**Background**

We service and hire out robot arms to research laboratories. Customers ask for a hand that can use tools and parts made for people, and report what its fingertips feel. We will build a five-finger robotic hand ourselves, 40 a year, to bolt onto the arms in our pool.

**Goals**

- Four fingers and an opposing thumb that can hold a 3 mm plate against the forefinger.
- Knuckle and middle joint of each finger driven independently, at least 80° each. A straight finger also swings 30° to either side when its neighbours are clear.
- Carry 15 kg in a power grasp. Press with 20 N at any fingertip for a few seconds.
- Close the knuckles fully in 2.5 s, unloaded.
- Measure force and moment at every fingertip, up to 40 N.
- With the power cut, a person must be able to push the fingers open.

**Constraints**

- Mount: ISO 9409-1-50-4-M6. The arms have no room for parts of the hand.
- Supply: 15 V, 2 A and CAN through one four-pin M8 connector.
- At most 320 mm from the arm's face to the longest straight fingertip, palm at most 135 mm wide, mass at most 1.6 kg.
- Dry, clean rooms, 10 to 35 °C. No washing.
- A damaged finger is exchanged whole, with its neighbours left in place.
- Parts and labour below €15,000 a hand.
- We are a small precision machine shop. No single tool may cost more than €3,000, and two technicians assemble everything with hand tools.

The designer's answer:

## What the loads ask of one finger

I take 48 mm from knuckle to middle joint, 32 mm to the end joint and 24 mm to the tip. The fingertip pad's centre is then 95 mm from the knuckle.

- **Fingertip:** 20 N × 95 mm = 1.9 N m at the knuckle.
- **Power grasp:** 150 N over four fingers is 37.5 N each, on the pad nearest the knuckle. 37.5 N × 29 mm = 1.1 N m, held for as long as the grasp lasts.
- **Middle joint:** the end joint follows it by linkage, 0.96° per degree when straight. The tip's lever is therefore 32 + 1.96 × 15 = 61 mm, and 20 N needs 1.2 N m.

## Where fifteen motors can go

Three driven axes on each of five digits make fifteen motors. The arm offers no room, so they sit in the hand.

| Option | At the brief's limits | Verdict |
|---|---|---|
| Gearmotors in the fingers | 1.2 N m on an 8 mm gearhead is 300 N at its rim | Teeth too small |
| Motors in the palm, tendons | 1.2 N m on a 6 mm pulley radius is 200 N in a cord that only pulls | Needs a return cord and retensioning |
| Motors in the palm, screws and rods | 115 N at a slider, pushing and pulling | Chosen |

Each digit is one module, 27.4 mm wide, with its three drives in one frame. Four modules at 29.3 mm pitch take 115 mm, which fits a 120 mm palm. The thumb is a fifth module, running from the front of the hand to its back under the middle finger's motors. Its middle link is 44 mm long and its covers differ, but frame, drives and proximal link are common. Repeating one module five times and one drive fifteen times, with another gear ratio only for the curl, is my main answer to the cost limit.

## Spread and bend from the same two drives

One slider for the bend would give 115 N × 17.3 mm = 2.0 N m against 1.9, with nothing for friction. Instead two front sliders, 15 mm apart, move together to bend and against each other to spread. That gives just under 4 N m in bend and 2 × 115 × 7.5 mm = 1.7 N m in spread.

A third slider curls the finger through a push rod, a bell crank and a drive link. Two bowed coupling links make the end joint follow.

## The drive

The motor is 8 mm, coreless, with a 16:1 gearhead and a screw of 1 mm lead.

- **Force:** 1.56 mN m stalled × 16 × 0.81 × 2π / 1 mm × 0.9 = 114 N, taken as 115 N. Rated, it is 46 N.
- **Speed:** 14,600 rpm / 16 × 1 mm = 15 mm/s.
- **Release by hand:** a 4 × 1 screw has a lead angle of 4.5°. A sliding nut with a friction of 0.15 locks below 8.5°, so I use a ball screw. The price is that a held load drops when power is cut. The arm's emergency stop therefore halts the fingers but leaves the hand's 15 V on. That comes from a supply box beside the arm's base, delivered with the hand; its cable runs outside the arm to the M8 connector and carries the CAN too. A relay in the box, worked by the arm's stop circuit, opens the CAN, and 0.1 s after its host falls silent the hand halts its fingers and holds them. This is to be tested with a load in the hand. If the mains fail, a quarter of an hour at the full 30 W takes 7.5 Wh, so the box has a 10 Wh battery. Its own switch cuts the 15 V to free the fingers. A pulled cable, an empty battery or a fault in the hand still drops the load. This hazard stays open: can the buyer keep people from under a held load?

| Axis, finger straight | Needed | Rated | Stalled |
|---|---|---|---|
| Bend | 1.1 N m held, 1.9 N m peak | 1.59 | 3.9 |
| Curl | 1.2 N m peak | 0.77 | 1.9 |
| Spread | none set | 0.69 | 1.7 |

A 684 ball bearing under each screw takes the thrust and keeps it off the gearhead. Its static rating of 225 N is radial; the usual advice for so small a bearing is at most a quarter of that as pure thrust, 56 N. The rated 46 N keeps to this. The 115 N at stall doesn't, so the drive head needs a bearing rated for that thrust, to be chosen and then tested. The rod's eye stands 7.5 mm off the screw, so a stalled front slider tips with 0.86 N m. Two guide blocks 14.7 mm apart take that as 59 N each.

## Knuckle and links

The knuckle yoke turns on a 6 mm journal in two needle bearings. Pins are pressed into one link and run greased in the next.

The drive link's eyes work hardest: with the finger straight, 1.2 N m over a 5 mm lever is 240 N, or 45 MPa on a 2 mm pin. The worst angle makes it 54 MPa, and a stall at 16:1 makes it 75, which the curl's higher ratio will raise. They are of bearing bronze. Running eyes in aluminium are hard anodised.

## Carrying 15 kg to the wrist

The modules screw to a body frame whose back plate has three deep spars. With the hand level, 150 N acts about 184 mm beyond the legs' feet. Over leg rows 38.7 mm apart that is 360 N a leg, only 41 MPa in its M4 screw. The spars' stress is still to be worked out.

## Materials and processes

| Pieces | Material | Process |
|---|---|---|
| Finger frame, proximal phalanx | 7075-T6 | Milled |
| Body frame, base plate, thumb seat, sliders, motor plate, tip back and core | 6061-T6 | Milled |
| Bell crank, coupling links, middle phalanx, tip base | 6061-T6, hard anodised | Milled |
| Legs, wrist flange | 6061-T6 | Turned |
| Knuckle yoke | 16MnCr5 | Turned, milled, case-hardened, ground |
| Drive link | Phosphor bronze | Milled |
| Push rod, coupling, shaft collar | 303 stainless | Turned |
| Cross block | 303 stainless | Milled |
| Thrust washers | Acetal | Turned |
| Shell, covers, pad plates | PA12 | Printed, painted |
| Pads | NBR | Moulded |

The finger frame is carried five times, so it is an aluminium hat section; steel would weigh nearly three times as much. An injection mould for the palm shell would break the €3,000 tool limit, so shell and covers are printed. Milled pockets get inside corners that a cutter can reach, such as 3.05 mm in the frame.

The main bought parts are the gearmotors with encoders, ball screws, size 3 guides, rod ends, bearings, hardened pins and a 15 mm six-axis sensor for each tip.

## Boards and leads

The driver and main boards hang under the deck with their sockets toward the wrist. A sensor board sits on the back plate. Each motor has one flat lead. A fingertip's lead is 1.5 mm wide and passes through the yoke's 3 mm bore, so spreading only twists it.

## Assembly and exchange

1. Build each digit complete on the bench.
2. Thread the thumb into the empty shell, slide the body frame in from the back and screw shell and thumb to it.
3. Lower the four fingers in from above, with four screws each from behind.
4. Hang and plug the driver board, then the main board.
5. Bolt flange and base plate to the arm, set the hand on them and drive four M4 and two M3 screws from below.
6. Fit the sensor board, back cover and dorsal cover.

## Check against the brief

The curl gearing, thrust bearing, tip sensor and supply box asked for here are still missing from the model that follows, where the arm's stop circuit still cuts the 15 V. All four hold up its release.

| Target | Verdict |
|---|---|
| 320 mm long | Met: 287 mm |
| Palm 135 mm wide | Met: 120 mm |
| 1.6 kg | Met by estimate, 1.3 to 1.4 kg; to be weighed |
| 15 kg grasp | Drives suffice up to 80° of bend: levers of 17.3 mm or more give 1.59 N m rated against 37.5 N × 38 mm = 1.43 at the pads' far end. The bend's weakest lever, 14.9 mm at 90°, gives 1.37, enough only for the 1.1 with the load at the middle of the pads, so the controller must keep heavy grasps below 80°. Lift to be tested |
| 20 N at any fingertip | Missed at the worst angles. A straight finger stalls at 115 × 16.7 / 61 = 31 N, but the least is estimated at 20 N for a finger and 19.6 N for the thumb, before friction. The curl motors need a higher ratio than 16:1, to be worked out with friction measured; it slows the curl, makes it harder to push open and loads the thrust bearing more |
| 80° at both joints | Met: 90° each, though in some combinations a pad meets the palm first |
| 30° to either side | Met for a straight finger with clear neighbours: 35° |
| 2.5 s to close | Met on paper: 31 mm of slider travel takes 2.1 s at the motors' no-load speed on the full 15 V. Friction will use some of the margin, so it is to be timed. The curl's slider must run 17 mm meanwhile, even with the middle joint kept straight, so its higher ratio can slow the knuckle too and must still allow the 2.5 s |
| 3 mm plate | To be tested. With the forefinger at 61° and 32° and the thumb at 52° and 13° the pads stand about 1.5 mm apart, so 3 mm needs them slightly more open |
| Fingertip sensing to 40 N | Met near the pad's centre: the sensor is rated 50 N and 0.25 N m, so 40 N may act 6 mm off centre. Missed at the pad's edge: 9 mm out, 40 N makes 0.36 N m, and at the two corners next to the end joint, 12 mm out, 0.48 N m. The sensor must be rated for at least the 0.48; its size and price are to be found out |
| Fingers pushed open | To be tested |
| 15 V, 2 A | Met only with current limiting: fifteen motors stalled on 15 V would draw 2.4 A |
| Arm mount, connector | Met: four M6 on a 50 mm circle, 63 mm recess, 6 mm dowel hole; one four-pin M8 socket |
| Dry, clean rooms | Met; the links are open and unsealed. For 35 °C it isn't shown: fifteen motors holding at their rated 0.066 A put 6 W into the closed palm, and how warm they get is to be worked out |
| Finger exchange | Met for the four fingers: neighbours stay. Unplugging a finger's motors means lifting the hand off its base and lowering the main board. The thumb comes out only after the body frame, which carries the four fingers. Question to the buyer: is that acceptable for the thumb alone? |
| €15,000 | Not costed, to be done before release; the supply box counts too. Served by the repeated module and drive, and by printed covers |
| €3,000 a tool, hand tools | Open: the moulds for four pad shapes are to be priced, and pressing in pins and needle bearings by hand is to be tried |

Other trade-offs:

- The spread narrows as a finger bends: about 15° at half bend and none at 90°. Beside a neighbour that stands still it is 9°. The controller enforces this.
- At wide spread the controller also keeps each rod's sideways push under 40 N, which is 0.67 of what the guide blocks bear. A stalled drive at 35° would put 1.1 times their rating on them.
- The thumb's root stops at 74°, where it meets the palm.
- Sideways, a straight fingertip gives only 1.7 N m / 95 mm = 18 N, and the thumb's 16 N. Whether the 20 N must hold sideways too is for the buyer to say; if so, the front drives must stand further apart or push harder.

design.py (build123d, millimetres) builds the pieces and their assembly, and ends with product, the parts list, where each made piece names the folder of its shop programs. Its other words: bodies: what moves as one, the first standing still; joins: how the copies of a body hold; joints: a tree, each at 0 in the pose drawn; loops: pins that close a linkage; couples: gears, screws, belts and cables; cables: drawn only; order: each copy with the way it comes from, and how far; show: about six seconds of the product at work; stands: false if it is held, hung or bolted down; mounted: what a wall, door or bench holds; carries: the load of its use; yearly: how many are made in a year; spec: the ratings, loads, sizes and flows of such a product; drives: what moves each axis; tools: tool points with their payload; tolerances: datums, sizes and fits that matter, by piece. Part 1 of 4:

FILE: design.py
"""Five-finger hand: five link-driven digits, fifteen ball-screw drives and all electronics in the palm."""

import functools
import math

from build123d import *


# ---------------------------------------------------------------- digit
# A digit's own frame: origin at the knuckle, z along the straight finger, -y toward its pads.
# Points of a link are (y, z) from that link's first joint.
PROXIMAL, MIDDLE, THUMB_MIDDLE, TIP = 48, 32, 44, 24
SPREAD, BEND, CURL = 35, 90, 90  # ranges of the three driven joints
THUMB_BEND = 74  # beyond it the thumb lies on the mound round its root
CROSS_SHAFT = (-14.5, 16.3)  # carries both front rods
CRANK_PIVOT, CRANK_ROD, CRANK_LINK = (-10.7, 25.6), (3.5, 31.5), (-6.4, 31.4)  # the crank's pins with the finger straight
LINK_PIN = {MIDDLE: (-4.7, 4.5), THUMB_MIDDLE: (-4.5, 5.1)}  # drive link on the middle phalanx; the longer thumb has the longer lever
COUPLER_ROOT, COUPLER_END = (3.8, 3.5), (-5.5, 1.3)  # from the middle joint and the end joint
FRONT_ROD, REAR_ROD, CROSS_BLOCK = 23.5, 34.6, 6.5
PIN, KNUCKLE_PIN, RUNNING, PRESS, LEAD_IN = 2, 2.5, 0.05, 0.01, 0.3  # hardened m6 pins are pressed into one link and run greased in the other, reamed
PIN_SEAT, PIN_EYE, SLIP = PIN - PRESS, PIN + RUNNING, 0.05
COATED_EYE = 2.07  # reamed in aluminium; 25 um of hard anodising closes it to 2.045
KNUCKLE_SEAT = KNUCKLE_PIN - 2 * PRESS  # these short pins have one seat only
EYE, LINK_W, SLOT_W, CRANK_HALF, CRANK_WEB = 2.2, 3, 3.2, 3, 2.8
SIDE_IN, SIDE_OUT, LUG_IN, LUG_OUT, BAR, PHALANX_R = 6.2, 9.2, 3.2, 5, 2.5, 2.6  # proximal phalanx, and its inside corners
LUG_SPAN, BRIDGE, BRIDGE_FRONT = (9, 22), (34.3, 41), 0.3  # where its lugs join its sides, and the bridge between these
COUPLER_IN, COUPLER_T = 3.5, 2.5
BODY_HALF, BODY_FRONT, BODY_BACK, BODY_FLAT = 3.3, -2.4, 6.3, 10.5  # middle phalanx, and where its flat front begins
COVER_SCREWS, COVER_TAP = (38, 29.5, 21.5), 4  # tapped holes along the proximal phalanx
MIDDLE_SCREWS = {MIDDLE: (8.5, 12.5), THUMB_MIDDLE: (12.5, 16.5)}
PLATE_SCREW = {MIDDLE: 17, THUMB_MIDDLE: 24}
MINI, MINI_CLEAR, MINI_SINK, MINI_HEAD = 1.6, 1.8, 2.8, (2.4, 0.5)  # M1.6 precision screws, JCIS 10-70 type 1
SMALL, SMALL_CLEAR, SMALL_SINK, SMALL_HEAD = 2, 2.2, 3.4, (3, 0.6)  # the same in M2

# fingertip
TIP_HALF, TIP_FOOT, TIP_SEAM, TIP_WALL = 9, (3.5, 5.7), 13.5, 1.1
TIP_LIP, TIP_CHEEK, TIP_BAND, TIP_SEAT, TIP_PLATE, TIP_BACK = -8.5, -2.7, -5.2, 4.2, 5.9, 7.7  # levels along y
TIP_CENTRE = TIP - TIP_HALF
TIP_SLOT = (8, 2.2, 5.9)  # width, height, middle; its corners are round
TIP_NICK = (3.2, 4.8, 0.4)  # across the crown: from and to along y, depth
TIP_WINDOW = (47, 4.2, -2.4)  # angle from the crown, width, floor
SENSOR_D, SENSOR_Z, SENSOR_FACE, SENSOR_PILOT = 15, TIP_CENTRE, -5, 4
SENSOR_SCREWS = [(x, SENSOR_Z + z) for x in (-4, 4) for z in (-4, 4)]
CORE_HALF, CORE_FACE, CORE_SCREWS, CORE_PLAY = 7, -7.8, (-4.4, 4.4), 0.05
TIP_STEP, TIP_PORT = 0.2, (60, 0.5, 1.5)  # the band's front is set in; a hole in its side: angle from the crown, y, size
LEAD_NOTCH = ((0, 2.5), 3)  # the sensor lead's way through the foot, open to the back
LEAD_LANE, LEAD_ROOM = 2.3, 0.6  # it runs so far off the middle, in a rebate of the middle cover's spine
LEAD_BOND, LEAD_SPARE, LEAD_LOOP = 18, 1, 2.7  # its last bond over the knuckle, the length to spare there at full bend, and its bend behind the journal
TIP_ROUND, TIP_SINK, CORE_SINK = 1.5, 0.7, 0.6
PAD_PARTING = -5.5
TIP_PAD_ROWS = [(-5.5, 0, 0, 0), (-7.2, 0.1, 0.1, 0.2), (-8.8, 0.5, 0.3, 1), (-10.2, 1.5, 0.6, 2.6), (-11.3, 3.8, 1.2, 7)]  # y; set in at the sides, root and crown
GROOVES, GROOVE_FIRST, GROOVE_PITCH, GROOVE_SIZE = 8, 8, 1.6, (7.4, 0.6)

# finger covers
WALL, GAP, PAD_T, PAD_R, PAD_ROUND = 1.2, 0.2, 1, 1, 0.7
PROXIMAL_HALF, PROXIMAL_BACK, PROXIMAL_SEAM = 12.2, 8.3, 4
PROXIMAL_FACE = ((-16.7, 16.3), (-11.6, 37.3))  # the face under the pad
APRON_HALF, APRON = 4.8, [(-14.6, 20.4), (-15.7, 20.4), (-17.9, 17, 3), (-17.9, 14.2, 0.5), (-16.9, 14.2), (-16.9, 17, 2), (-15.5, 19.2)]  # over the cross shaft, between the rods
WING_LUG_Z, WING_LUG = (4.5, 10), [(SIDE_OUT + 0.1, 0.8), (PROXIMAL_HALF - WALL - GAP, 0.8), (PROXIMAL_HALF - WALL - GAP, PROXIMAL_SEAM), (11.4, PROXIMAL_SEAM), (11.2, 4.8), (SIDE_OUT + 0.1, 6.2)]
ROOT_EDGE, ROOT_BEVEL = ((4, 0.5), (-10.3, 14)), (0.6, 1.6)  # the covers' slanted edge at the knuckle; depth and width of its bevel
TOP_EDGE, CORNER_WINDOW = ((-9.5, 37.3), (-3, 45)), (1.8, 7.6, 0.9, 2.5)  # the same at the middle joint; the thumb's window along it and in from it
ROOT_WINDOW = 8.1  # half its width
PAD_RIB_IN, PAD_RIB_Z, PAD_BEAM = LUG_OUT + 0.3, (20.2, 36.5), (2.6, 28.5, 30.5)  # under the pad; the thicker wall between the ribs, and its ramp
PROXIMAL_PAD = (20.5, 38, 9.6, 9.6, 2)  # from, to, half widths, and the bevel along its root
MIDDLE_HALF, MIDDLE_BACK, HUMP_BACK, HUMP_L = (10.8, 9.9), 8.3, 10.8, {MIDDLE: 22, THUMB_MIDDLE: 21}
HUMP_HALF, HUMP_ROWS = 9.3, [(0, 3.3), (1.5, 1.5), (3, 0.55), (4.5, 0.13), (6, 0)]  # from its foot: along, sunk
MIDDLE_FACE = {MIDDLE: ((-9.8, 6.5), (-8.7, 22.6)), THUMB_MIDDLE: ((-9.8, 6.5), (-7.4, 34))}
MIDDLE_PAD = {MIDDLE: (7.2, 22.1, 9, 8.2), THUMB_MIDDLE: (7.2, 33.2, 9, 8.2)}
PLATE_HALF = 6.4
PLATE_RIB = (3, 1, 11)  # under the middle pad: half width, its start from the plate's root, its end from the end joint
COVER_EAR = (1, 2.4, -8, 2.2)  # a finger's front cover laps under the back cover's tab: thickness, radius, root, and length of its slot
EAR_SCREW = (-7.5, 17.5)  # ties the thumb's two proximal covers together
TAB_HALF, SEAM_W = 2.3, 0.4  # the seam round the thumb's middle screw

# ---------------------------------------------------------------- drive module
SCREW_X, FRONT_Y, REAR_Y, EYE_Y, BALL_Y = 7.5, -11, 1, -18.5, -5
SCREWS = {"left": (-SCREW_X, FRONT_Y), "right": (SCREW_X, FRONT_Y), "rear": (0, REAR_Y)}
SCREW_D, LEAD, SCREW_COLLAR, SCREW_KEY, NUT_D, NUT_L, NUT_SINK = 4, 1, (5.2, 0.8), (1.5, 1.5), 9, 11, 3
BOND = 0.03  # play of the seats in which thin bearing rings are set with retaining compound
NUT_SEAT, SCREW_CLEAR = NUT_D + 0.2, 6  # the nut floats in its seat, and the screw lines it up while the compound sets
HOUSING_R, HOUSING_L, HOUSING_BACK, HOUSING_CORNER = 5.5, 15, 8.2, (2.3, 6)
TAIL_HALF, TAIL_FRONT, TAIL_L, TAIL_R = 3.3, 5.8, 27.5, 0.6  # it reaches down to the second block, and runs past the drive head
EYE_RISE, BALL_RISE = 4.8, 6  # joint centres above their housings
FORK_GAP, FORK_HALF, FORK_R, FORK_ROOT, REAR_FORK_HALF, REAR_FORK_R = 5.1, 5, 2.6, (-4.3, -2.9), 4, 2
GUIDE_X, GUIDE_H, RAIL_W, RAIL_H, BLOCK_W, BLOCK_L, BLOCK_HOLES = 9.7, 4, 3, 2.6, 8, 14.5, (-2.75, 2.75)  # miniature guide, size 3, long blocks
BLOCKS = (-HOUSING_L / 2, -HOUSING_L / 2 - BLOCK_L - GAP)  # two a slider take the rod's moment as a couple; the housing stands out above them
BLOCK_SCREWS, BLOCK_GRIP, BLOCK_CLEAR = [z + dz for z in BLOCKS for dz in BLOCK_HOLES], 1.3, 2.1  # the grip lets a screw fill a block's shallow thread
FRONT_SEAT, REAR_SEAT = FRONT_Y + HOUSING_BACK + GUIDE_H, REAR_Y + HOUSING_BACK + GUIDE_H
GUIDES = {"left": (-GUIDE_X, FRONT_SEAT), "right": (GUIDE_X, FRONT_SEAT), "rear": (0, REAR_SEAT)}
STOP, STOP_FRONT, LIP_IN, LIP_FOOT = -7.5, -6, 8.9, -9  # the lips and the boss that the housings' tops meet; the phalanx swings between the lips
LIP_STEPS = [(-4.6, 1.5), (-6.1, 3.4)]  # a lip's top, and how far back it goes, under the cover's swing
OVERRUN = 1.5  # with the housing on its stop, the screw stands so far out of its nut
SCREW_TOP = STOP - NUT_SINK + OVERRUN
RAIL_TOP, RAIL_L, RAIL_END, RAIL_PITCH, RAIL_GRIP, REAR_GRIP = STOP - 0.1, 65, 7.5, 10, 3.2, 1.9
RAIL_HOLES = [RAIL_TOP - RAIL_END - k * RAIL_PITCH for k in range(RAIL_L // RAIL_PITCH)]
RAIL_SCREWS = [RAIL_HOLES[k] for k in (0, 2, 3, 5)]
DATUM_H, DATUM_SPAN = 0.7, (-48, -17)  # the edge that each rail is pushed against
FRAME_HALF, WEB_OUT, FRAME_BACK, SPINE_HALF, SPINE_BACK = 12, 8.2, 14.5, 5, 15.7  # a hat section, with a tongue that locates it
CHANNEL_HALF, CHANNEL_STEP, SLOT_HALF = 5.8, 7.5, 4.6  # the rear slider's way, and behind it that of its blocks
FRAME_R, RELIEF_R, NOTCH_R, FOOT_RELIEF = 3.05, 1.55, 1.3, 2.6  # inside corners
HEAD, HEAD_R, HEAD_WAIST, HEAD_LIP = (-68.5, -58), 5.6, 5.5, (7.5, 1)  # the drive head holds the thrust bearings under a lip: its bore and thickness
MOTOR_SHELF, PLATE_SPIGOT, PLATE_SCREWS, PLATE_TAP = (HEAD[0] - 2, HEAD[0]), 0.8, [(0, -14), (0, -6.5)], 4
MOUNT, M3, M4, MOUNT_BOSS, MOUNT_TAP = 2.5, 3, 4, 3, 5
MOUNT_X, MOUNT_Z = 7.2, (RAIL_HOLES[2] - RAIL_PITCH / 2, HEAD[1] + FOOT_RELIEF)
MOUNT_SCREWS = [(x, z) for x in (-MOUNT_X, MOUNT_X) for z in MOUNT_Z]
THRUST_BEARING = (4, 9, 4)  # 684: bore, outside, width
COUPLING_D, COUPLING_L, COUPLING_COLLAR, COUPLING_SLOT = 6, 5.3, (5.2, 0.4), (1.6, 2.2)
SCREW_FOOT = HEAD[1] - HEAD_LIP[1]
COUPLING_TOP = SCREW_FOOT - THRUST_BEARING[2]
MOTOR_D, MOTOR_L, ENCODER_L, NOSE_D, NOSE_PITCH, NOSE_L, TANG = 8, 23.5, 3, 7, 0.5, 2, (5.4, 1.4, 1.8)  # its nose and its shaft's tang are made to order
STOP_RING = (6.2, 10, 5)  # under the thumb's front sliders: bore, outside, length
KNUCKLE_BEARING_BORE = 6  # shaft diameter, inside the needles
KNUCKLE_BEARING_OD = 10  # outside diameter, once pressed in
KNUCKLE_BEARING_L = 8  # width
KNUCKLE_BEARING_NEEDLE = 1.5  # needle diameter
KNUCKLE_BEARING_N = 12  # needles
KNUCKLE_BEARING_WALL = 0.5  # cup wall
JOURNAL, CUP_SINK = KNUCKLE_BEARING_BORE, 0.2  # two HK0608, one pressed in from each side of the boss
CUP_SEAT, BOSS_R, BOSS_FACE = KNUCKLE_BEARING_OD - 2 * PRESS, 7, 5.6
BOSS_BACK = BOSS_FACE + 2 * (KNUCKLE_BEARING_L + 2 * CUP_SINK)
THRUST_WASHER = (6.5, 12, 1)  # one at each face of the boss: bore, outside, thickness
CIRCLIP_T, CIRCLIP_GROOVE, CIRCLIP_EDGE = 0.7, (5.7, 0.8), 0.6  # DIN 471, 6 x 0.7
END_PLAY, END_PLAY_BAND = 0.15, 0.03  # of the yoke in its boss; both faces of the boss and the groove's wall are held to plus or minus the band
YOKE_IN, YOKE_OUT, YOKE_R, YOKE_BAR, YOKE_H = 4.3, 6.1, 3, (2.4, BOSS_FACE - THRUST_WASHER[2]), 6.6
YOKE_NOSE = -2  # set back, so that the push rod clears the cheeks at full spread
YOKE_ROOT, YOKE_FILLET, YOKE_BORE = 6.2, 0.2, 3  # the journal is left unground under the front washer; the sensor lead runs through it
GROOVE_Y = BOSS_BACK + THRUST_WASHER[2] + CIRCLIP_T + END_PLAY  # the wall that the circlip bears on
YOKE_END = GROOVE_Y + CIRCLIP_EDGE
BALL_D, BALL_W, BALL_NECK, BALL_PLAY, ROD_EYE, ROD_END_L, ROD_HEX = 4.6, 5, 2.4, 0.01, (6, 2), 10.8, 4
ROD_M, ROD_THREAD, ROD_GAP, RELIEF = 2, 4, 0.2, (1.45, 1.2)  # thread, its length, the room left for setting; diameter and width of its relief
ROD_D, TONGUE_T, TONGUE_L, CROSS_HALF, CROSS_FORK, SHANK_D, CONE_END = 4.2, 2.4, 4.5, 2, 2.5, 3, 1
PUSH_ROD_L = REAR_ROD - CROSS_BLOCK - ROD_END_L - ROD_GAP
SHAFT_COLLAR = (3.6, 2)  # outside, length
COLLAR_SEAT = PIN - 2 * PRESS  # this short seat alone holds a rod on the cross shaft

# ---------------------------------------------------------------- hand
PITCH, KNUCKLE_Y = 29.3, 1.5
THUMB_AT, THUMB_YAW = (32.4, -45, 65), 28.5
KNUCKLE_Z, STAGGER = 184.5, 18.3
FINGERS = {name: ((1.5 - k) * PITCH, KNUCKLE_Z - abs(k - 1) * STAGGER) for k, name in enumerate(("index", "middle", "ring", "little"))}
POSE = {"index": (11, 6), "middle": (17, 6), "ring": (46, 59), "little": (75, 57), "thumb": (32, 14)}  # knuckle, middle joint

# palm shell
HALF_W, PALM_Y, SIDE_Y, BACK_Y, BOTTOM, SHELL_WALL = 60, -24, 7, 36, 6, 2
FRONT_R, BACK_R, BOTTOM_R, HEEL_TOP, HEEL_CHAMFER = 7, 20, 6, 54, 6.3
COVER_Z = (35.5, 90)
HEEL = [(-59.3, -18), (-55.5, -27), (-47, -35), (-33, -42), (-12, -46), (10, -47.5), (30, -44), (48, -30), (55, -20.5)]
HOOD = [(-6, -39), (4, -47.1, 7), (12.5, -48.3, 14), (21.3, -60.7, 9), (47.8, -47.5, 8), (50, -32, 14), (57, -22), (57, -15), (-6, -15)]
HOOD_TOP, OPENING_HALF, OPENING_TOP, OPENING_R = 53.5, 14.4, 92.5, 10
OPENING_WIDE, OPENING_RIM = (18.5, 16), (2, 0.7)  # toward the hollow of the palm: its side and radius; width and height of the rim round it
HIGH, MID, LOW = (KNUCKLE_Z - 16.2 - k * STAGGER for k in range(3))  # the shell's edge under the knuckles
SCALLOP = [(-61, LOW - 4.5), (-58.5, LOW - 4.5, 2), (-56.5, LOW, 3), (-30, LOW, 6), (-28.5, MID, 6), (-1, MID, 7), (0.3, HIGH, 7), (28.8, HIGH, 8), (30, MID, 7), (57, MID, 3), (58.5, MID - 4.5, 2), (61, MID - 4.5)]
SIDE_SCREWS, SHELL_SCREW_Y, COVER_SCREW_Y = (51, 66.3), 1, 12
BACK_COVER_ROWS = [(35.7, 36, 48), (46, 45, 45), (56, 53, 43), (66, 54.5, 43), (82, 54.5, 45), (87.5, 51, 46), (90, 44, 48)]  # z, back, half width of the back
DORSAL_HALF, DORSAL_Y, DORSAL_WALL, DORSAL_DROP = 53.8, (17.2, 23.7), 1.4, 13  # over the finger drives, ending under the knuckles
DORSAL_SCREWS, DORSAL_SEAT = [(x, z) for x in (-PITCH, PITCH) for z in (97, 120)], 22.7
DORSAL_CLEAR = 2.4  # ISO 273 medium for M2
LEAD_GUARD = (3, 3.2, -22)  # over each sensor lead's loop behind the knuckle: half width, top and foot
SIDE_RELIEF, SIDE_PAD = 0.5, (-33, -23)  # the side walls are thinned beside the outer drives, and a pad, so far under the knuckle, bears on each outer frame
CONNECTOR_AT = (-28, 17.5)  # x, z in the shell's back wall

# body frame, base and flange
BODY_HALF_W, BODY_FRONT_Y, BODY_FACE, BODY_WEB, BODY_BACK_Y, PLATE_HALF_W = 57.8, -16.5, KNUCKLE_Y + FRAME_BACK, 17.5, 20.5, 55
PLATE_DROP, PAD_DROP = 35.5, 60  # the back plate ends, and each module's pad on it begins, so far under the knuckle
DECK, DECK_TOP, RIB_IN, RIB_FRONT, RIB_TOP = (37, 41), 45.5, 54, -1.5, 70  # the deck is thin under the thumb, and thick from the spars to the legs
LEG_D, LEG_BORE, LEG_SEAT, EAR_R, LEG_SOCKET = 9, 4.3, 0.6, 5.5, (3, 1.5)  # its seat in the deck; height and depth of its socket on the base plate
THUMB_WINDOW, PLATE_WINDOWS = (-25.5, 19, 87), [(-43, 60), (43, 62)]
# Between the modules three deep spars carry the grip down from the back plate, and three posts bear the ribs of the palm's wall
SPAR_W, SPAR_FRONT, POST_W, POST_H, PALM_RIB_W, PALM_RIB_FOOT = (3.6, 2.4), 2.2, 1.5, 7, 2.4, 97
POSTS = [(-PITCH, 106, LOW - 5), (0, 124, MID - 5), (PITCH, 124, MID - 5)]  # x, height of the post, top of the rib
LEAD_WAYS, LEAD_WAY_D = {"index": (44, 9), "middle": (20, 11.5), "ring": (-20, 4), "little": (-44, 9)}, 8  # in the deck, for the rear motors' leads
SEAT_SPAN, SEAT_HALF, SEAT_FLOOR, SEAT_SCREWS, SEAT_SINK = (-37, -60), 10, BODY_WEB - KNUCKLE_Y, (-43, -53), (5, 1.5)
EARS = [(x, 27.5) for x in (-42, 42)]  # the rear legs stand behind the back plate
BASE_T, BASE_SINK, BASE_SCREWS = 3.5, 1.8, [(x, -11.2) for x in (-50, 50)] + EARS
M3_CLEAR, M3_SINK, M4_SINK, MOUNT_CLEAR = 3.4, 6, (8, 2.3), 2.7
NOSE_SCREWS = [(23, -47.5), (38, -40)]
FLANGE_D, NECK_D, FLANGE_RIM, NECK_Z, SPIGOT = 73.5, 68, 1.2, 3.5, (40, 2)
FLANGE_WEB = 3  # the spigot is bored out down to it
ARM_CIRCLE, ARM_CLEAR, ARM_DOWEL, ARM_RIM = 50, 6.6, 6, (63, 1.5)  # ISO 9409-1-50-4-M6: screws, dowel, and the H7 recess for its 63 h8 rim
FLANGE_SCREWS = [(x, y) for x in (-28.5, 28.5) for y in (-7.5, 7.5)]  # near the legs

# boards
BOARD_T, BOARD_HALF, BOARD_Y = 1.6, 45, (-26.5, 22.5)
BOARD_PLAN = [(BOARD_HALF - 4, BOARD_Y[0]), (BOARD_HALF, BOARD_Y[0] + 4), (BOARD_HALF, BOARD_Y[1]), (-BOARD_HALF, BOARD_Y[1]), (-BOARD_HALF, BOARD_Y[0] + 4), (4 - BOARD_HALF, BOARD_Y[0])]
BOARD_SCREWS = [(x, y) for x in (-37, 37) for y in (-11.7, 11.7)]
# The two stacked boards hang with their parts toward the wrist, so their own x runs against the hand's.
SOCKET_PITCH, SOCKET_ROWS = 10, {  # the driver board's motor sockets by row, from the index finger's side
    -22.4: [(name, side) for name in FINGERS for side in ("right", "left")],
    18.4: [("index", "rear"), ("middle", "rear"), ("thumb", "left"), ("thumb", "rear"), ("thumb", "right"), None, ("ring", "rear"), ("little", "rear")]}
MOTOR_SOCKETS = {motor: ((k - 3.5) * SOCKET_PITCH, y) for y, row in SOCKET_ROWS.items() for k, motor in enumerate(row) if motor}
STACK_SOCKET, SUPPLY_SOCKET, HARNESS_SOCKET = (40, 0), (-CONNECTOR_AT[0], -4), (-29, 18)
SOCKET_H, SUPPLY_PITCH, SUPPLY_MOUTH = 6.3, 2, (8, 2.5)  # with their plugs in; the supply plug lies flat: its depth and height
SENSOR_SOCKETS = {name: ((-8, 1.3)[k % 2], (k - 2) * 5.8) for k, name in enumerate(("middle", "ring", "little", "index", "thumb"))}  # the second row's leads pass between the first row's sockets
SENSOR_MOUTH, SENSOR_HARNESS = (2.3, 0.8), (8.1, 0)  # the sensors' flex tails lie flat in their sockets: depth and height
STANDOFFS, BOARD_TAP = (4, 10), 5
DRIVER_Z = DECK[0] - STANDOFFS[0]  # the boards' bare faces
MAIN_Z = DRIVER_Z - BOARD_T - STANDOFFS[1]
SENSOR_BOARD_AT, SENSOR_BOARD, SENSOR_BOARD_SCREWS, SPACER = (34, 65), (22, 38), (-15.5, 15.5), 3


# bought parts
GEARHEAD_L, MOTOR_SHAFT, JOURNAL_L, SCREW_END = 8, 2, 3.8, 6.9
SENSOR_TAP, STANDOFF_STUD = 3.6, 4
BUTTON_HEADS = {2.5: (4.7, 1.4, 1.5), 3: (5.7, 1.65, 2), 4: (7.6, 2.2, 2.5)}  # ISO 7380: head, height, key
CONTACTS, CONTACT_TAIL = [(x, y) for x in (-1.24, 1.24) for y in (-1.24, 1.24)], 10

# ---------------------------------------------------------------- sketches and features
CUT, COMMON = Mode.SUBTRACT, Mode.INTERSECT


def turned(p, angle):
    c, s = math.cos(math.radians(angle)), math.sin(math.radians(angle))
    return (p[0] * c - p[1] * s, p[0] * s + p[1] * c)


def plus(p, q):
    return (p[0] + q[0], p[1] + q[1])


def minus(p, q):
    return (p[0] - q[0], p[1] - q[1])


def on_face(face, z):
    """The y of a slanted face, given by two points, at height z."""
    (y0, z0), (y1, z1) = face
    return y0 + (y1 - y0) * (z - z0) / (z1 - z0)


def joined(arcs):
    """A face from corners (start, middle, end), with straight lines between them."""
    edges = []
    for (a, m, b), (following, _, _) in zip(arcs, arcs[1:] + arcs[:1]):
        if (b - a).length > 1e-6:
            edges.append(Edge.make_three_point_arc(a, m, b))
        if (following - b).length > 1e-6:
            edges.append(Edge.make_line(b, following))
    return Face(Wire(edges))


def outline(corners):
    """A polygon; a third number rounds that corner."""
    arcs = []
    for k, c in enumerate(corners):
        p = Vector(*c[:2])
        if len(c) < 3 or not c[2]:
            arcs.append((p, p, p))
            continue
        u, v = ((Vector(*corners[i % len(corners)][:2]) - p).normalized() for i in (k - 1, k + 1))
        half = math.acos(u.dot(v)) / 2
        arcs.append((p + u * (c[2] / math.tan(half)), p + (u + v).normalized() * (c[2] / math.sin(half) - c[2]), p + v * (c[2] / math.tan(half))))
    return joined(arcs)


def both_sides(corners):
    """The corners of a symmetric outline, from those of its right half."""
    return [*corners, *[(-c[0], *c[1:]) for c in reversed(corners)]]


def belt(circles):
    """The outline that runs anticlockwise round circles (x, y, r); a negative r is a hollow, 0 a sharp corner."""
    normals = [math.atan2(b[1] - a[1], b[0] - a[0]) - math.acos((a[2] - b[2]) / math.dist(a[:2], b[:2])) for a, b in zip(circles, circles[1:] + circles[:1])]
    arcs = []
    for (x, y, r), a, b in zip(circles, normals[-1:] + normals[:-1], normals):
        sweep = (b - a) % math.tau if r >= 0 else -((a - b) % math.tau)
        arcs.append(tuple(Vector(x + r * math.cos(a + sweep * t), y + r * math.sin(a + sweep * t)) for t in (0, 0.5, 1)))
    return joined(arcs)


def rectangle(x0, x1, y0, y1, r=0):
    return outline([(x0, y0, r), (x1, y0, r), (x1, y1, r), (x0, y1, r)])


def arch(half, bottom, centre, r=0):
    """A rectangle under a half circle."""
    return outline([(half, bottom, r), (half, centre + half, half), (-half, centre + half, half), (-half, bottom, r)]) if r else belt([(half, bottom, 0), (0, centre, half), (-half, bottom, 0)])


def inset(corners, by):
    """The corners of an anticlockwise outline, moved in by so much."""
    moved = []
    for k, c in enumerate(corners):
        p = Vector(*c[:2])
        u, v = (p - Vector(*corners[k - 1][:2])).normalized(), (Vector(*corners[(k + 1) % len(corners)][:2]) - p).normalized()
        q = p + Vector(-u.Y - v.Y, u.X + v.X) * (by / (1 + u.dot(v)))
        moved.append((q.X, q.Y, max(c[2] - math.copysign(by, u.cross(v).Z), 0.3) if len(c) > 2 and c[2] else 0))
    return moved


def extrude_x(sketch, x0, x1, mode=Mode.ADD):
    """Extrudes a side view (y, z)."""
    extrude(Plane.YZ.offset(x0) * sketch, x1 - x0, dir=(1, 0, 0), mode=mode)


def extrude_y(sketch, y0, y1, mode=Mode.ADD):
    """Extrudes a front view (x, z)."""
    extrude(Plane.XZ.offset(-y0) * sketch, y1 - y0, dir=(0, 1, 0), mode=mode)


def extrude_z(sketch, z0, z1, mode=Mode.ADD):
    """Extrudes a plan (x, y)."""
    extrude(Plane.XY.offset(z0) * sketch, z1 - z0, dir=(0, 0, 1), mode=mode)


def disc(at, d):
    return Face(Wire.make_circle(d / 2)).moved(Location(at))


def holes_x(spots, d, x0, x1):
    for spot in spots:
        extrude_x(disc(spot, d), min(x0, x1), max(x0, x1), CUT)


def holes_y(spots, d, y0, y1):
    for spot in spots:
        extrude_y(disc(spot, d), y0, y1, CUT)


def holes_z(spots, d, z0, z1):
    for spot in spots:
        extrude_z(disc(spot, d), z0, z1, CUT)


def lead_in(spot, way, d, size=LEAD_IN):
    """A 45 degree chamfer in a bore's mouth, which faces that way."""
    add(Solid.make_cone(d / 2 + size, d / 2, size, Plane(spot, z_dir=-Vector(way))), mode=CUT)


def pin_holes(spots, d, *faces):
    """Holes across a link, with a lead-in on each face, at that x, where a pin goes in."""
    holes_x(spots, d, -FAR, FAR)
    for x in faces:
        for spot in spots:
            lead_in((x, *spot), (math.copysign(1, x), 0, 0), d)


def hexagon(across):
    """Its flats look along y."""
    return outline([turned((across / math.sqrt(3), 0), 60 * k) for k in range(6)])


def turn_z(profile, mode=Mode.ADD):
    """Revolves a profile (r, z) about z."""
    revolve(Plane.XZ * outline(profile), Axis.Z, mode=mode)


def tube(bore, outside, z0, z1):
    with BuildPart() as ring:
        extrude_z(disc(ORIGIN, outside), z0, z1)
        holes_z([ORIGIN], bore, z0, z1)
    return ring.part


def sides(x0, x1):
    """A span along x and its mirror image."""
    return ((x0, x1), (-x1, -x0))


def through(sections, ruled=True):
    """A solid through plans (z, sketch)."""
    return Solid.make_loft([(Plane.XY.offset(z) * sketch).outer_wire() for z, sketch in sections], ruled)


ORIGIN, FAR = (0, 0), 200
DRIVE_LINK = {middle: math.dist(CRANK_LINK, plus((0, PROXIMAL), pin)) for middle, pin in LINK_PIN.items()}
CRANK_ARMS = [minus(p, CRANK_PIVOT) for p in (CRANK_ROD, CRANK_LINK)]
PROXIMAL_PINS = [(0, PROXIMAL), plus((0, PROXIMAL), COUPLER_ROOT)]


def coupler_length(middle):
    return math.dist(COUPLER_ROOT, plus((0, middle), COUPLER_END))


# ---------------------------------------------------------------- drive module
def head_plan(back):
    """Lobes round the three drives, with a notch on each side for a slider's tail, its blocks and its rail; then these corners."""
    front, lobe, side = FRONT_Y - HEAD_R, FRONT_Y + HEAD_R, SCREW_X + HEAD_R
    return outline(both_sides([(side, front, HEAD_R), (side, lobe, HEAD_R), (HEAD_WAIST, lobe, NOTCH_R), *back]))


def make_finger_frame():
    flange, top = FRONT_SEAT + RAIL_GRIP, LIP_STEPS[0][0]
    boss = belt([(WEB_OUT, STOP, 0), (0, 0, BOSS_R), (-WEB_OUT, STOP, 0)])
    with BuildPart() as frame:
        extrude_z(rectangle(-FRAME_HALF, FRAME_HALF, FRONT_SEAT, flange), HEAD[1], STOP)
        extrude_z(rectangle(-FRAME_HALF, FRAME_HALF, STOP_FRONT, flange), STOP, top)
        extrude_z(head_plan([(HEAD_WAIST, FRONT_SEAT, NOTCH_R), (FRAME_HALF, FRONT_SEAT), (FRAME_HALF, flange)]), *HEAD)
        for x0, x1 in sides(GUIDE_X + RAIL_W / 2, FRAME_HALF):
            extrude_y(rectangle(x0, x1, *DATUM_SPAN), FRONT_SEAT - DATUM_H, FRONT_SEAT)
        for s in (1, -1):
            for (_, y), z in zip(LIP_STEPS, (LIP_STEPS[1][0], STOP)):
                extrude_y(outline([(s * WEB_OUT, z, FRAME_R), (s * FAR, z), (s * FAR, FAR), (s * WEB_OUT, FAR)]), y, FAR, CUT)
        # back: webs with the mounting bosses, the knuckle's boss and the tongue
        hollow, reach, neck = WEB_OUT + FRAME_R, 1.6 * MOUNT_BOSS, -BOSS_R
        web = [(WEB_OUT, HEAD[0], 0), *[c for z in sorted(MOUNT_Z) for c in ((hollow, z - reach, -FRAME_R), (MOUNT_X, z, MOUNT_BOSS), (hollow, z + reach, -FRAME_R))], (WEB_OUT, STOP, 0)]
        extrude_y(belt(both_sides(web)), flange, FRAME_BACK)
        extrude_y(boss, BOSS_FACE, FRAME_BACK)
        extrude_y(disc(ORIGIN, 2 * BOSS_R), FRAME_BACK, BOSS_BACK)
        extrude_y(belt([(SPINE_HALF, HEAD[0], 0), (SPINE_HALF + FRAME_R, neck, -FRAME_R), (0, 0, BOSS_R), (-SPINE_HALF - FRAME_R, neck, -FRAME_R), (-SPINE_HALF, HEAD[0], 0)]), FRAME_BACK, SPINE_BACK)
        # palm side: the way between the lips, and the rear slider's channel with its rail's seat; its corners are relieved at both stops
        extrude_y(rectangle(-LIP_IN, LIP_IN, LIP_FOOT, FAR, FRAME_R), -FAR, BOSS_FACE, CUT)
        extrude_y(rectangle(-CHANNEL_HALF, CHANNEL_HALF, HEAD[1], STOP), -FAR, CHANNEL_STEP, CUT)
        extrude_y(rectangle(-HOUSING_R - FOOT_RELIEF, HOUSING_R + FOOT_RELIEF, HEAD[1], HEAD[1] + 2 * FOOT_RELIEF, FOOT_RELIEF), -FAR, CHANNEL_STEP, CUT)
        extrude_y(rectangle(-SLOT_HALF, SLOT_HALF, HEAD[1], STOP, FRAME_R), -FAR, REAR_SEAT - DATUM_H, CUT)
        extrude_y(rectangle(-SLOT_HALF, RAIL_W / 2, HEAD[1], STOP, FRAME_R), -FAR, REAR_SEAT, CUT)
        extrude_y(outline(both_sides([(SLOT_HALF, STOP - 2 * FRAME_R, FRAME_R), (SLOT_HALF, STOP)])), -FAR, REAR_SEAT, CUT)
        for half, floor in ((CHANNEL_HALF, CHANNEL_STEP), (SLOT_HALF, REAR_SEAT)):
            holes_y([(s * (half - RELIEF_R), STOP) for s in (1, -1)], 2 * RELIEF_R, -FAR, floor)
        extrude_z(rectangle(-SLOT_HALF, SLOT_HALF, REAR_Y + HEAD_R, REAR_SEAT, RELIEF_R), -FAR, HEAD[1] + FRAME_R, CUT)
        holes_y([ORIGIN], CUP_SEAT, 0, FAR)
        for y, facing in ((BOSS_FACE, -1), (BOSS_BACK, 1)):
            lead_in((0, y, 0), (0, facing, 0), CUP_SEAT)
        holes_y([(x, z) for x in (-GUIDE_X, GUIDE_X) for z in RAIL_SCREWS], MINI_CLEAR, FRONT_SEAT - DATUM_H, flange)
        holes_y([(0, z) for z in RAIL_SCREWS], MINI_CLEAR, REAR_SEAT - DATUM_H, FAR)
        holes_y([(0, z) for z in RAIL_SCREWS], MINI_SINK, REAR_SEAT + REAR_GRIP, FAR)
        holes_y(MOUNT_SCREWS, MOUNT, FRAME_BACK - MOUNT_TAP, FAR)
        holes_z(SCREWS.values(), THRUST_BEARING[1] + BOND, HEAD[0], SCREW_FOOT)
        holes_z(SCREWS.values(), HEAD_LIP[0], *HEAD)
        for spot in SCREWS.values():
            lead_in((*spot, HEAD[0]), (0, 0, -1), THRUST_BEARING[1] + BOND)
        holes_z(PLATE_SCREWS, SMALL, HEAD[0], HEAD[0] + PLATE_TAP)
    return frame.part


def make_motor_plate():
    """It closes the drive head; two spigots in the front bearings' bores set the motors in line with the screws."""
    with BuildPart() as plate:
        extrude_z(head_plan([(HEAD_WAIST, REAR_Y + HEAD_R, HEAD_WAIST)]), *MOTOR_SHELF)
        for side in ("left", "right"):
            extrude_z(disc(SCREWS[side], THRUST_BEARING[1] - BOND), HEAD[0], HEAD[0] + PLATE_SPIGOT)
        holes_z(SCREWS.values(), NOSE_D, -FAR, FAR)
        holes_z(PLATE_SCREWS, SMALL_CLEAR, -FAR, FAR)
    return plate.part


def housing_features(guide_x):
    """The tail, the nut's seat, whose floor takes the grip, and the screws of both guide blocks; a driver reaches the upper ones through the front wall."""
    spots = [(guide_x, z) for z in BLOCK_SCREWS]
    extrude_z(rectangle(guide_x - TAIL_HALF, guide_x + TAIL_HALF, TAIL_FRONT, HOUSING_BACK, TAIL_R), -TAIL_L, -HOUSING_L)
    holes_y(spots, SMALL_SINK, -FAR, HOUSING_BACK - BLOCK_GRIP)
    holes_y(spots, BLOCK_CLEAR, 0, FAR)
    holes_z([ORIGIN], NUT_SEAT, -NUT_SINK - NUT_L, FAR)
    holes_z([ORIGIN], SCREW_CLEAR, -FAR, 0)


FRONT_EYE, REAR_EYE = (EYE_Y - FRONT_Y, EYE_RISE), (BALL_Y - REAR_Y, BALL_RISE)


def front_slider(s):
    """Origin on the screw's axis at the housing's top; s is 1 for the right one. One corner is cut off for the rear slider's fork."""
    r, (side, back), inner = HOUSING_R, HOUSING_CORNER, s * (GUIDE_X - SCREW_X - TAIL_HALF)
    with BuildPart() as slider:
        extrude_z(outline([(-s * r, -r), (s * r, -r), (s * r, HOUSING_BACK), (inner, HOUSING_BACK), (inner, back, FRAME_R), (-s * r, side, 3)]), -HOUSING_L, 0)
        for x0, x1 in sides(FORK_GAP / 2, FORK_HALF):
            extrude_x(belt([(-r, FORK_ROOT[1], 0), (FORK_ROOT[0], 0, 0), (*FRONT_EYE, FORK_R)]), x0, x1)
        pin_holes([FRONT_EYE], PIN_SEAT, s * FORK_HALF)
        housing_features(s * (GUIDE_X - SCREW_X))
        lead_in((0, 0, 0), (0, 0, 1), NUT_SEAT)
    return slider.part


def make_right_slider():
    return front_slider(1)


def make_left_slider():
    return front_slider(-1)


def make_rear_slider():
    """Its fork stands too close to the nut's seat for a chamfer: the nut's own leads it in"""
    y, corner = REAR_EYE[0], 0.6
    x, front, back = REAR_FORK_HALF - corner, y - REAR_FORK_R + corner, HOUSING_BACK - corner
    with BuildPart() as slider:
        extrude_z(belt([(-x, front, corner), (x, front, corner), (0, 0, HOUSING_R), (x, back, corner), (-x, back, corner), (0, 0, HOUSING_R)]), -HOUSING_L, 0)
        with BuildPart() as fork:
            extrude_z(rectangle(-REAR_FORK_HALF, REAR_FORK_HALF, y - REAR_FORK_R, y + REAR_FORK_R + corner, corner), 0, FAR)
            extrude_x(arch(REAR_FORK_R, 0, BALL_RISE).moved(Location((y, 0))), -FAR, FAR, COMMON)
            extrude_y(rectangle(-FORK_GAP / 2, FORK_GAP / 2, 0, FAR), -FAR, FAR, CUT)
        pin_holes([REAR_EYE], PIN_SEAT, REAR_FORK_HALF)
        housing_features(0)
    return slider.part


def make_coupling():
    """Screwed onto the ball screw's M3 end and locked, it clamps the thrust bearing's inner ring and carries the pull.
    The gearhead's tang floats in its slot, so that neither thrust nor run-out reaches the gearhead."""
    (d, h), (slot, deep) = COUPLING_COLLAR, COUPLING_SLOT
    with BuildPart() as coupling:
        turn_z([(M3 / 2, 0), (d / 2, 0), (d / 2, -h), (COUPLING_D / 2, -h), (COUPLING_D / 2, -COUPLING_L), (M3 / 2, -COUPLING_L)])
        extrude_z(rectangle(-FAR, FAR, -slot / 2, slot / 2), -COUPLING_L, deep - COUPLING_L, CUT)
    return coupling.part


def make_knuckle_yoke():
    """The needles run on its journal, which is case-hardened and ground to h5."""
    half, r, root, (groove, wide) = YOKE_H / 2, JOURNAL / 2, YOKE_ROOT / 2, CIRCLIP_GROOVE
    with BuildPart() as yoke:
        extrude_x(outline([(YOKE_NOSE, -half, YOKE_R), (YOKE_BAR[1], -half), (YOKE_BAR[1], half), (YOKE_NOSE, half, YOKE_R)]), -YOKE_OUT, YOKE_OUT)
        extrude_y(rectangle(-YOKE_IN, YOKE_IN, -FAR, FAR), -FAR, YOKE_BAR[0], CUT)
        journal = [(0, YOKE_BAR[1]), (root, YOKE_BAR[1]), (root, BOSS_FACE), (r, BOSS_FACE), (r, GROOVE_Y - wide), (groove / 2, GROOVE_Y - wide), (groove / 2, GROOVE_Y), (r, GROOVE_Y),
                   (r, YOKE_END - YOKE_FILLET), (r - YOKE_FILLET, YOKE_END), (0, YOKE_END)]
        revolve(outline(journal), Axis.Y)
        holes_y([ORIGIN], YOKE_BORE, 0, FAR)
        for y, facing in ((YOKE_BAR[0], -1), (YOKE_END, 1)):
            lead_in((0, y, 0), (0, facing, 0), YOKE_BORE)
        pin_holes([ORIGIN], KNUCKLE_PIN + RUNNING)
    return yoke.part


def make_knuckle_spacer():
    """A thrust washer: one stands between yoke and boss, one between boss and circlip."""
    bore, outside, thick = THRUST_WASHER
    with BuildPart() as spacer:
        add(tube(bore, outside, 0, thick))
    return spacer.part


def make_shaft_collar():
    """Pressed on the cross shaft's end, it holds a rod end's ball against the lug."""
    d, length = SHAFT_COLLAR
    with BuildPart() as collar:
        add(tube(COLLAR_SEAT, d, 0, length))
        lead_in((0, 0, 0), (0, 0, -1), COLLAR_SEAT)
    return collar.part


def make_push_rod():
    """Origin at its pin; a rod end is screwed on until its eye stands square, and locked."""
    r, thread, shoulder = ROD_D / 2, ROD_M / 2, -PUSH_ROD_L
    tip, neck = shoulder - ROD_THREAD, shoulder - RELIEF[1]
    with BuildPart() as rod:
        turn_z([(0, tip), (thread - LEAD_IN, tip), (thread, tip + LEAD_IN), (thread, neck), (RELIEF[0] / 2, neck), (RELIEF[0] / 2, shoulder), (SHANK_D / 2, shoulder), (SHANK_D / 2, -TONGUE_L), (r, -CONE_END), (r, r, r), (0, r)])
        for y0, y1 in sides(TONGUE_T / 2, FAR):
            extrude_y(rectangle(-FAR, FAR, -TONGUE_L, FAR), y0, y1, CUT)
        holes_y([ORIGIN], PIN_EYE, -FAR, FAR)
        lead_in((0, -TONGUE_T / 2, 0), (0, -1, 0), PIN_EYE)
    return rod.part


def make_cross_block():
    """The universal joint between crank and push rod; origin at the crank's pin."""
    slot, fork, end = TONGUE_T / 2 + 0.1, CROSS_FORK, -CROSS_BLOCK - 2
    with BuildPart() as block:
        extrude_x(belt([(0, 0, 2), (-fork, -2, 0), (-fork, end, 0), (fork, end, 0), (fork, -2, 0)]), -CROSS_HALF, CROSS_HALF)
        extrude_x(arch(slot, -FAR, -CROSS_BLOCK + 2.3), -FAR, FAR, CUT)
        for x0, x1 in sides(LINK_W / 2, FAR):
            extrude_x(rectangle(-FAR, FAR, -CROSS_BLOCK + 2, FAR), x0, x1, CUT)
        pin_holes([ORIGIN], PIN_EYE, LINK_W / 2)
        holes_y([(0, -CROSS_BLOCK)], PIN_SEAT, -FAR, FAR)
        lead_in((0, -fork, -CROSS_BLOCK), (0, -1, 0), PIN_SEAT)
    return block.part

# ---------------------------------------------------------------- finger links
def make_proximal_phalanx():
    root, (low, high), r = PROXIMAL_PINS[1], LUG_SPAN, PHALANX_R
    with BuildPart() as phalanx:
        extrude_x(belt([(0, 0, YOKE_R), (BAR + 3, 8, -3), (BAR + 4, PROXIMAL - 4.5, -4), (*root, EYE), (0, PROXIMAL, BAR), (-BAR - 3, 19.5, -3), (-4, 12, 2.2), (-BAR - 3, 5.8, -3)]), -SIDE_OUT, SIDE_OUT)
        extrude_x(belt([(-3, 12, 3), (0, high + r, 2), (-BAR - r, high + r, -r), (*CRANK_PIVOT, EYE), (-16.6, 21.3, -3), (*CROSS_SHAFT, EYE)]), -LUG_OUT, LUG_OUT)
        extrude_y(outline(both_sides([(SIDE_IN, -FAR), (SIDE_IN, low, r), (LUG_IN, low), (LUG_IN, BRIDGE[0], r)])), -FAR, FAR, CUT)
        extrude_y(rectangle(-SIDE_IN, SIDE_IN, high, BRIDGE[0], r), -BAR - r, FAR, CUT)
        extrude_y(rectangle(-SIDE_IN, SIDE_IN, BRIDGE[1], FAR, r), -FAR, FAR, CUT)
        extrude_y(rectangle(-SIDE_IN, SIDE_IN, BRIDGE[0] - r, FAR), -FAR, BRIDGE_FRONT, CUT)
        pin_holes([ORIGIN], KNUCKLE_SEAT, SIDE_OUT, -SIDE_OUT)
        pin_holes(PROXIMAL_PINS, PIN_SEAT, SIDE_OUT)
        pin_holes([CROSS_SHAFT, CRANK_PIVOT], PIN_SEAT, LUG_OUT)
        for x0, x1 in sides(SIDE_OUT - COVER_TAP, FAR):
            holes_x([(0, z) for z in COVER_SCREWS], MINI, x0, x1)
    return phalanx.part


def make_bell_crank():
    """Origin on its pivot; its two cheeks arch over the cross block's way."""
    rod, link = CRANK_ARMS
    with BuildPart() as crank:
        extrude_x(belt([(0, 0, EYE), (10.3, 1.4, -FRAME_R), (*rod, EYE), (*link, EYE)]), -CRANK_HALF, CRANK_HALF)
        extrude_z(rectangle(-SLOT_W / 2, SLOT_W / 2, EYE, FAR, SLOT_W / 2), -FAR, FAR, CUT)
        extrude_z(rectangle(-SLOT_W / 2, SLOT_W / 2, -FAR, FAR), CRANK_WEB, FAR, CUT)
        pin_holes([ORIGIN], COATED_EYE, CRANK_HALF)
        pin_holes(CRANK_ARMS, PIN_SEAT, CRANK_HALF)
    return crank.part


def drive_link(middle):
    """Of bearing bronze, since its eyes are the most loaded: up to 54 MPa at 20 N on the tip, 75 MPa at stall."""
    length = DRIVE_LINK[middle]
    with BuildPart() as link:
        extrude_x(belt([(0, 0, 2), (5.4, 3, -4), (5.4, length - 3, -4), (0, length, 2), (-5.4, length - 3, -4), (-5.4, 3, -4)]), -LINK_W / 2, LINK_W / 2)
        pin_holes([ORIGIN, (0, length)], PIN_EYE, LINK_W / 2)
    return link.part


def make_drive_link():
    return drive_link(MIDDLE)


def make_thumb_drive_link():
    return drive_link(THUMB_MIDDLE)


def coupling_link(middle):
    """Bowed round the middle joint's hub."""
    length = coupler_length(middle)
    with BuildPart() as link:
        extrude_x(belt([(0, 0, 2), (-1.2, 5.4, 5.6), (6.5, 17, -5), (0, length, 2), (-6.5, length - 4, -5), (3.5, 17, 5), (-1.2, 5.4, -2.6)]), -COUPLER_T / 2, COUPLER_T / 2)
        pin_holes([ORIGIN], COATED_EYE, COUPLER_T / 2)
        pin_holes([(0, length)], PIN_SEAT, COUPLER_T / 2)
    return link.part


def make_coupling_link():
    return coupling_link(MIDDLE)


def make_thumb_coupling_link():
    return coupling_link(THUMB_MIDDLE)


def middle_back(length, play=0):
    """The two circles between which the middle phalanx's back runs down to the end joint."""
    return [(BODY_BACK - 2, MIDDLE_SCREWS[length][1] + 2, 2 + play), (0, length, 2.3 + play)]


def middle_phalanx(length):
    screws = MIDDLE_SCREWS[length]
    with BuildPart() as phalanx:
        extrude_x(belt([(0, 0, 2.3), (COUPLER_ROOT[0] + 0.2, COUPLER_ROOT[1] - 0.2, -2.1), (BODY_BACK - 0.5, 6, 0.5), *middle_back(length), (-2.8, length - 4.9, -2.1),
                        (BODY_FRONT + 1, length - 9, 1), (BODY_FRONT - 3, BODY_FLAT, -3), (*LINK_PIN[length], EYE)]), -BODY_HALF, BODY_HALF)
        extrude_x(disc(ORIGIN, 2 * EYE), -YOKE_OUT, YOKE_OUT)
        for x0, x1 in sides(LINK_W / 2, FAR):
            extrude_x(rectangle(-FAR, FAR, length - 8, FAR), x0, x1, CUT)
        extrude_y(rectangle(-SLOT_W / 2, SLOT_W / 2, -FAR, FAR), -FAR, BODY_FRONT, CUT)
        pin_holes([ORIGIN], COATED_EYE, YOKE_OUT)
        pin_holes([(0, length)], COATED_EYE, LINK_W / 2)
        pin_holes([LINK_PIN[length]], PIN_SEAT, BODY_HALF)
        holes_y([(0, z) for z in (*screws, PLATE_SCREW[length])], MINI, -FAR, FAR)
    return phalanx.part


def make_middle_phalanx():
    return middle_phalanx(MIDDLE)


def make_thumb_middle_phalanx():
    return middle_phalanx(THUMB_MIDDLE)


# ---------------------------------------------------------------- fingertip
def tip_slot():
    w, h, z = TIP_SLOT
    return rectangle(-w / 2, w / 2, z - h / 2, z + h / 2, 0.8)


def make_tip_base():
    inner = TIP_HALF - TIP_WALL
    with BuildPart() as base:
        extrude_z(outline(both_sides([(TIP_HALF, TIP_LIP, 3.5), (TIP_HALF, TIP_PLATE)])), TIP_FOOT[0], TIP_SEAM)
        extrude_y(rectangle(-FAR, FAR, TIP_FOOT[1], FAR), -FAR, TIP_CHEEK, CUT)
        extrude_y(rectangle(-inner, inner, TIP_FOOT[1], FAR, 2.2), -FAR, TIP_SEAT, CUT)
        extrude_y(arch(SENSOR_D / 2, TIP_SEAM, TIP_CENTRE + 0.3), TIP_SEAT, TIP_PLATE)
        for x0, x1 in sides(SLOT_W / 2, BODY_HALF):
            extrude_x(belt([(*COUPLER_END, 2), (0, 0, 2.3), (2.3, TIP_FOOT[0], 0), (COUPLER_END[0] - 2, TIP_FOOT[0], 0)]), x0, x1)
        pin_holes([ORIGIN], PIN_SEAT, BODY_HALF)
        pin_holes([COUPLER_END], COATED_EYE, BODY_HALF)
        holes_y(SENSOR_SCREWS, MINI_CLEAR, 0, FAR)
        extrude_y(tip_slot(), TIP_SEAT - 1, FAR, CUT)
        (_, y), width = LEAD_NOTCH
        extrude_z(rectangle(-width / 2, width / 2, y - width / 2, FAR, width / 2), *TIP_FOOT, CUT)
    return base.part


def make_tip_back():
    angle, width, floor = TIP_WINDOW
    with BuildPart() as back:
        extrude_y(arch(TIP_HALF, TIP_FOOT[0], TIP_CENTRE), TIP_CHEEK, TIP_BACK)
        extrude_y(arch(TIP_HALF - TIP_STEP, TIP_FOOT[0], TIP_CENTRE), TIP_BAND, TIP_CHEEK)
        fillet(back.faces().sort_by(Axis.Y)[-1].edges().sort_by(Axis.Z)[1:], TIP_ROUND)
        extrude_y(rectangle(-FAR, FAR, 0, TIP_SEAM + 0.1), -FAR, TIP_PLATE, CUT)
        extrude_y(arch(TIP_HALF - TIP_WALL, 0, TIP_CENTRE), -FAR, TIP_PLATE, CUT)
        for s in (1, -1):
            extrude_y(rectangle(-width / 2, width / 2, 0, FAR).moved(Location((0, TIP_CENTRE), s * angle)), -FAR, floor, CUT)
        holes_y(SENSOR_SCREWS, MINI_CLEAR, 0, FAR)
        holes_y(SENSOR_SCREWS, MINI_SINK, TIP_BACK - TIP_SINK, FAR)
        extrude_y(tip_slot(), 0, FAR, CUT)
        extrude_x(rectangle(*TIP_NICK[:2], TIP - TIP_NICK[2], FAR), -FAR, FAR, CUT)
        angle, y, d = TIP_PORT
        extrude(disc(ORIGIN, d).moved(Location((0, y, TIP_CENTRE), (0, angle, 0))), TIP_HALF + 1, mode=CUT)
    return back.part


def core_outline(play=0):
    return arch(CORE_HALF + play, TIP_FOOT[1] + 1.8 - play, SENSOR_Z - 0.5, 2)


def make_tip_core():
    """Carries the pad on the sensor and touches nothing else"""
    spots = [(x, SENSOR_Z) for x in CORE_SCREWS]
    with BuildPart() as core:
        extrude_y(core_outline(), CORE_FACE, SENSOR_FACE)
        extrude_y(disc((0, SENSOR_Z), SENSOR_PILOT - 0.04), SENSOR_FACE, SENSOR_FACE + 1)
        holes_y(spots, MINI_CLEAR, -FAR, FAR)
        holes_y(spots, MINI_SINK, -FAR, CORE_FACE + CORE_SINK)
    return core.part


@functools.cache
def tip_pad_skin():
    """The ribbed cushion in front of the mould's parting."""
    root = TIP_FOOT[1] + 0.3
    with BuildPart() as skin:
        loft([Plane.XZ.offset(-y) * arch(TIP_HALF - side, root + foot, TIP_CENTRE + side - crown, 0.6 + side / 3) for y, side, foot, crown in TIP_PAD_ROWS])
        w, h = GROOVE_SIZE
        for k in range(GROOVES):
            z = GROOVE_FIRST + k * GROOVE_PITCH
            extrude_y(rectangle(-w / 2, w / 2, z - h / 2, z + h / 2), -FAR, -10.6 + max(0, z - 15) * 0.16, CUT)
    return skin.part


def make_tip_pad():
    root = TIP_FOOT[1] + 0.3
    with BuildPart() as pad:
        add(tip_pad_skin())
        extrude_y(outline(both_sides([(TIP_HALF, root, 0.6), (TIP_HALF, TIP_SEAM - 0.2)])), PAD_PARTING, TIP_CHEEK - 0.3)
        extrude_y(rectangle(TIP_WALL - TIP_HALF, TIP_HALF - TIP_WALL, 0, FAR), PAD_PARTING, FAR, CUT)
        extrude_y(core_outline(CORE_PLAY), CORE_FACE, FAR, CUT)
    return pad.part


# ---------------------------------------------------------------- finger covers and pads
def proximal_skin(wall=0):
    def section(z):
        front = on_face(PROXIMAL_FACE, z)
        return z, outline(inset(both_sides([(10.4, front, 1.6), (PROXIMAL_HALF, front + 4, 5), (PROXIMAL_HALF, 5, 4), (7.5, PROXIMAL_BACK, 6)]), wall))
    return through([section(-2), section(PROXIMAL + 5)])


def along_edge(edge):
    """A plane across a slanted edge of the side view: x as the finger's, y square to the edge, z along it."""
    (y0, z0), (y1, z1) = edge
    return Plane((0, y0, z0), x_dir=(1, 0, 0), z_dir=(0, y1 - y0, z1 - z0))


@functools.cache
def proximal_sleeve():
    """Both proximal covers as one, before they are parted."""
    top, (deep, wide), window = PROXIMAL_FACE[1][1], ROOT_BEVEL, ROOT_WINDOW
    with BuildPart() as sleeve:
        add(proximal_skin())
        extrude_x(outline([(10, ROOT_EDGE[0][1]), (*ROOT_EDGE[0], 2), (*ROOT_EDGE[1], 2), (-10.5, 19.7, 1.5), (-22, 19.7), (-22, top), TOP_EDGE[0], (*TOP_EDGE[1], 3), (-3, PROXIMAL + 3.2, 3), (3.2, PROXIMAL + 3.2, 3), (3.2, 46.8), (10, 46.8)]), -FAR, FAR, COMMON)
        add(proximal_skin(WALL), mode=CUT)
        for s in (1, -1):
            bevel = [(s * (PROXIMAL_HALF - 2 * deep), -wide), (s * (PROXIMAL_HALF + deep), -wide), (s * (PROXIMAL_HALF + deep), 2 * wide)]
            extrude(along_edge(ROOT_EDGE) * outline(bevel), FAR, both=True, mode=CUT)
        extrude_x(outline(APRON), -APRON_HALF, APRON_HALF)
        extrude_y(outline(both_sides([(PROXIMAL_HALF + 1, 0), (window, 3, 1), (window, 7, 1), (4.5, 9, 1), (4.5, 16, 1)])), PROXIMAL_SEAM, FAR, CUT)  # window over the knuckle's bearing
    return sleeve.part


def cover_bosses(heights, x_in=SIDE_OUT):
    for x0, x1 in sides(x_in, PROXIMAL_HALF - 0.5):
        for z in heights:
            extrude_x(disc((0, z), 3.8), x0, x1)


def cover_holes(spots):
    holes_x(spots, MINI_CLEAR, -FAR, FAR)
    for x0, x1 in sides(PROXIMAL_HALF - 0.7, FAR):
        holes_x(spots, MINI_SINK, x0, x1)


def seam_outline(play):
    """The back cover's side view: a tab reaches forward to its screw and keys the front cover."""
    z, y = COVER_SCREWS[2], PROXIMAL_SEAM - play
    return outline([(y, -5), (FAR, -5), (FAR, FAR), (y, FAR), (y, z + 4.2 + play, 1), (-2.6 - play, z + 2 + play, 1.5), (-2.6 - play, z - 2 - play, 1.5), (y, z - 3 - play, 1)])


def pad_ribs():
    """Two ribs stand on the phalanx's sides and take the grip into it; where the crank leaves room, the wall between them is thicker."""
    def under(z, deep):
        return (on_face(PROXIMAL_FACE, z) + deep, z)

    (low, high), (thick, foot, full) = PAD_RIB_Z, PAD_BEAM
    for x0, x1 in sides(PAD_RIB_IN, SIDE_OUT):
        extrude_x(outline([under(low, WALL / 2), (-BAR, low), (-BAR, high), under(high, WALL / 2)]), x0, x1)
    extrude_x(outline([under(foot, WALL / 2), under(foot, WALL), under(full, thick), under(high, thick), under(high, WALL / 2)]), -PAD_RIB_IN, PAD_RIB_IN)
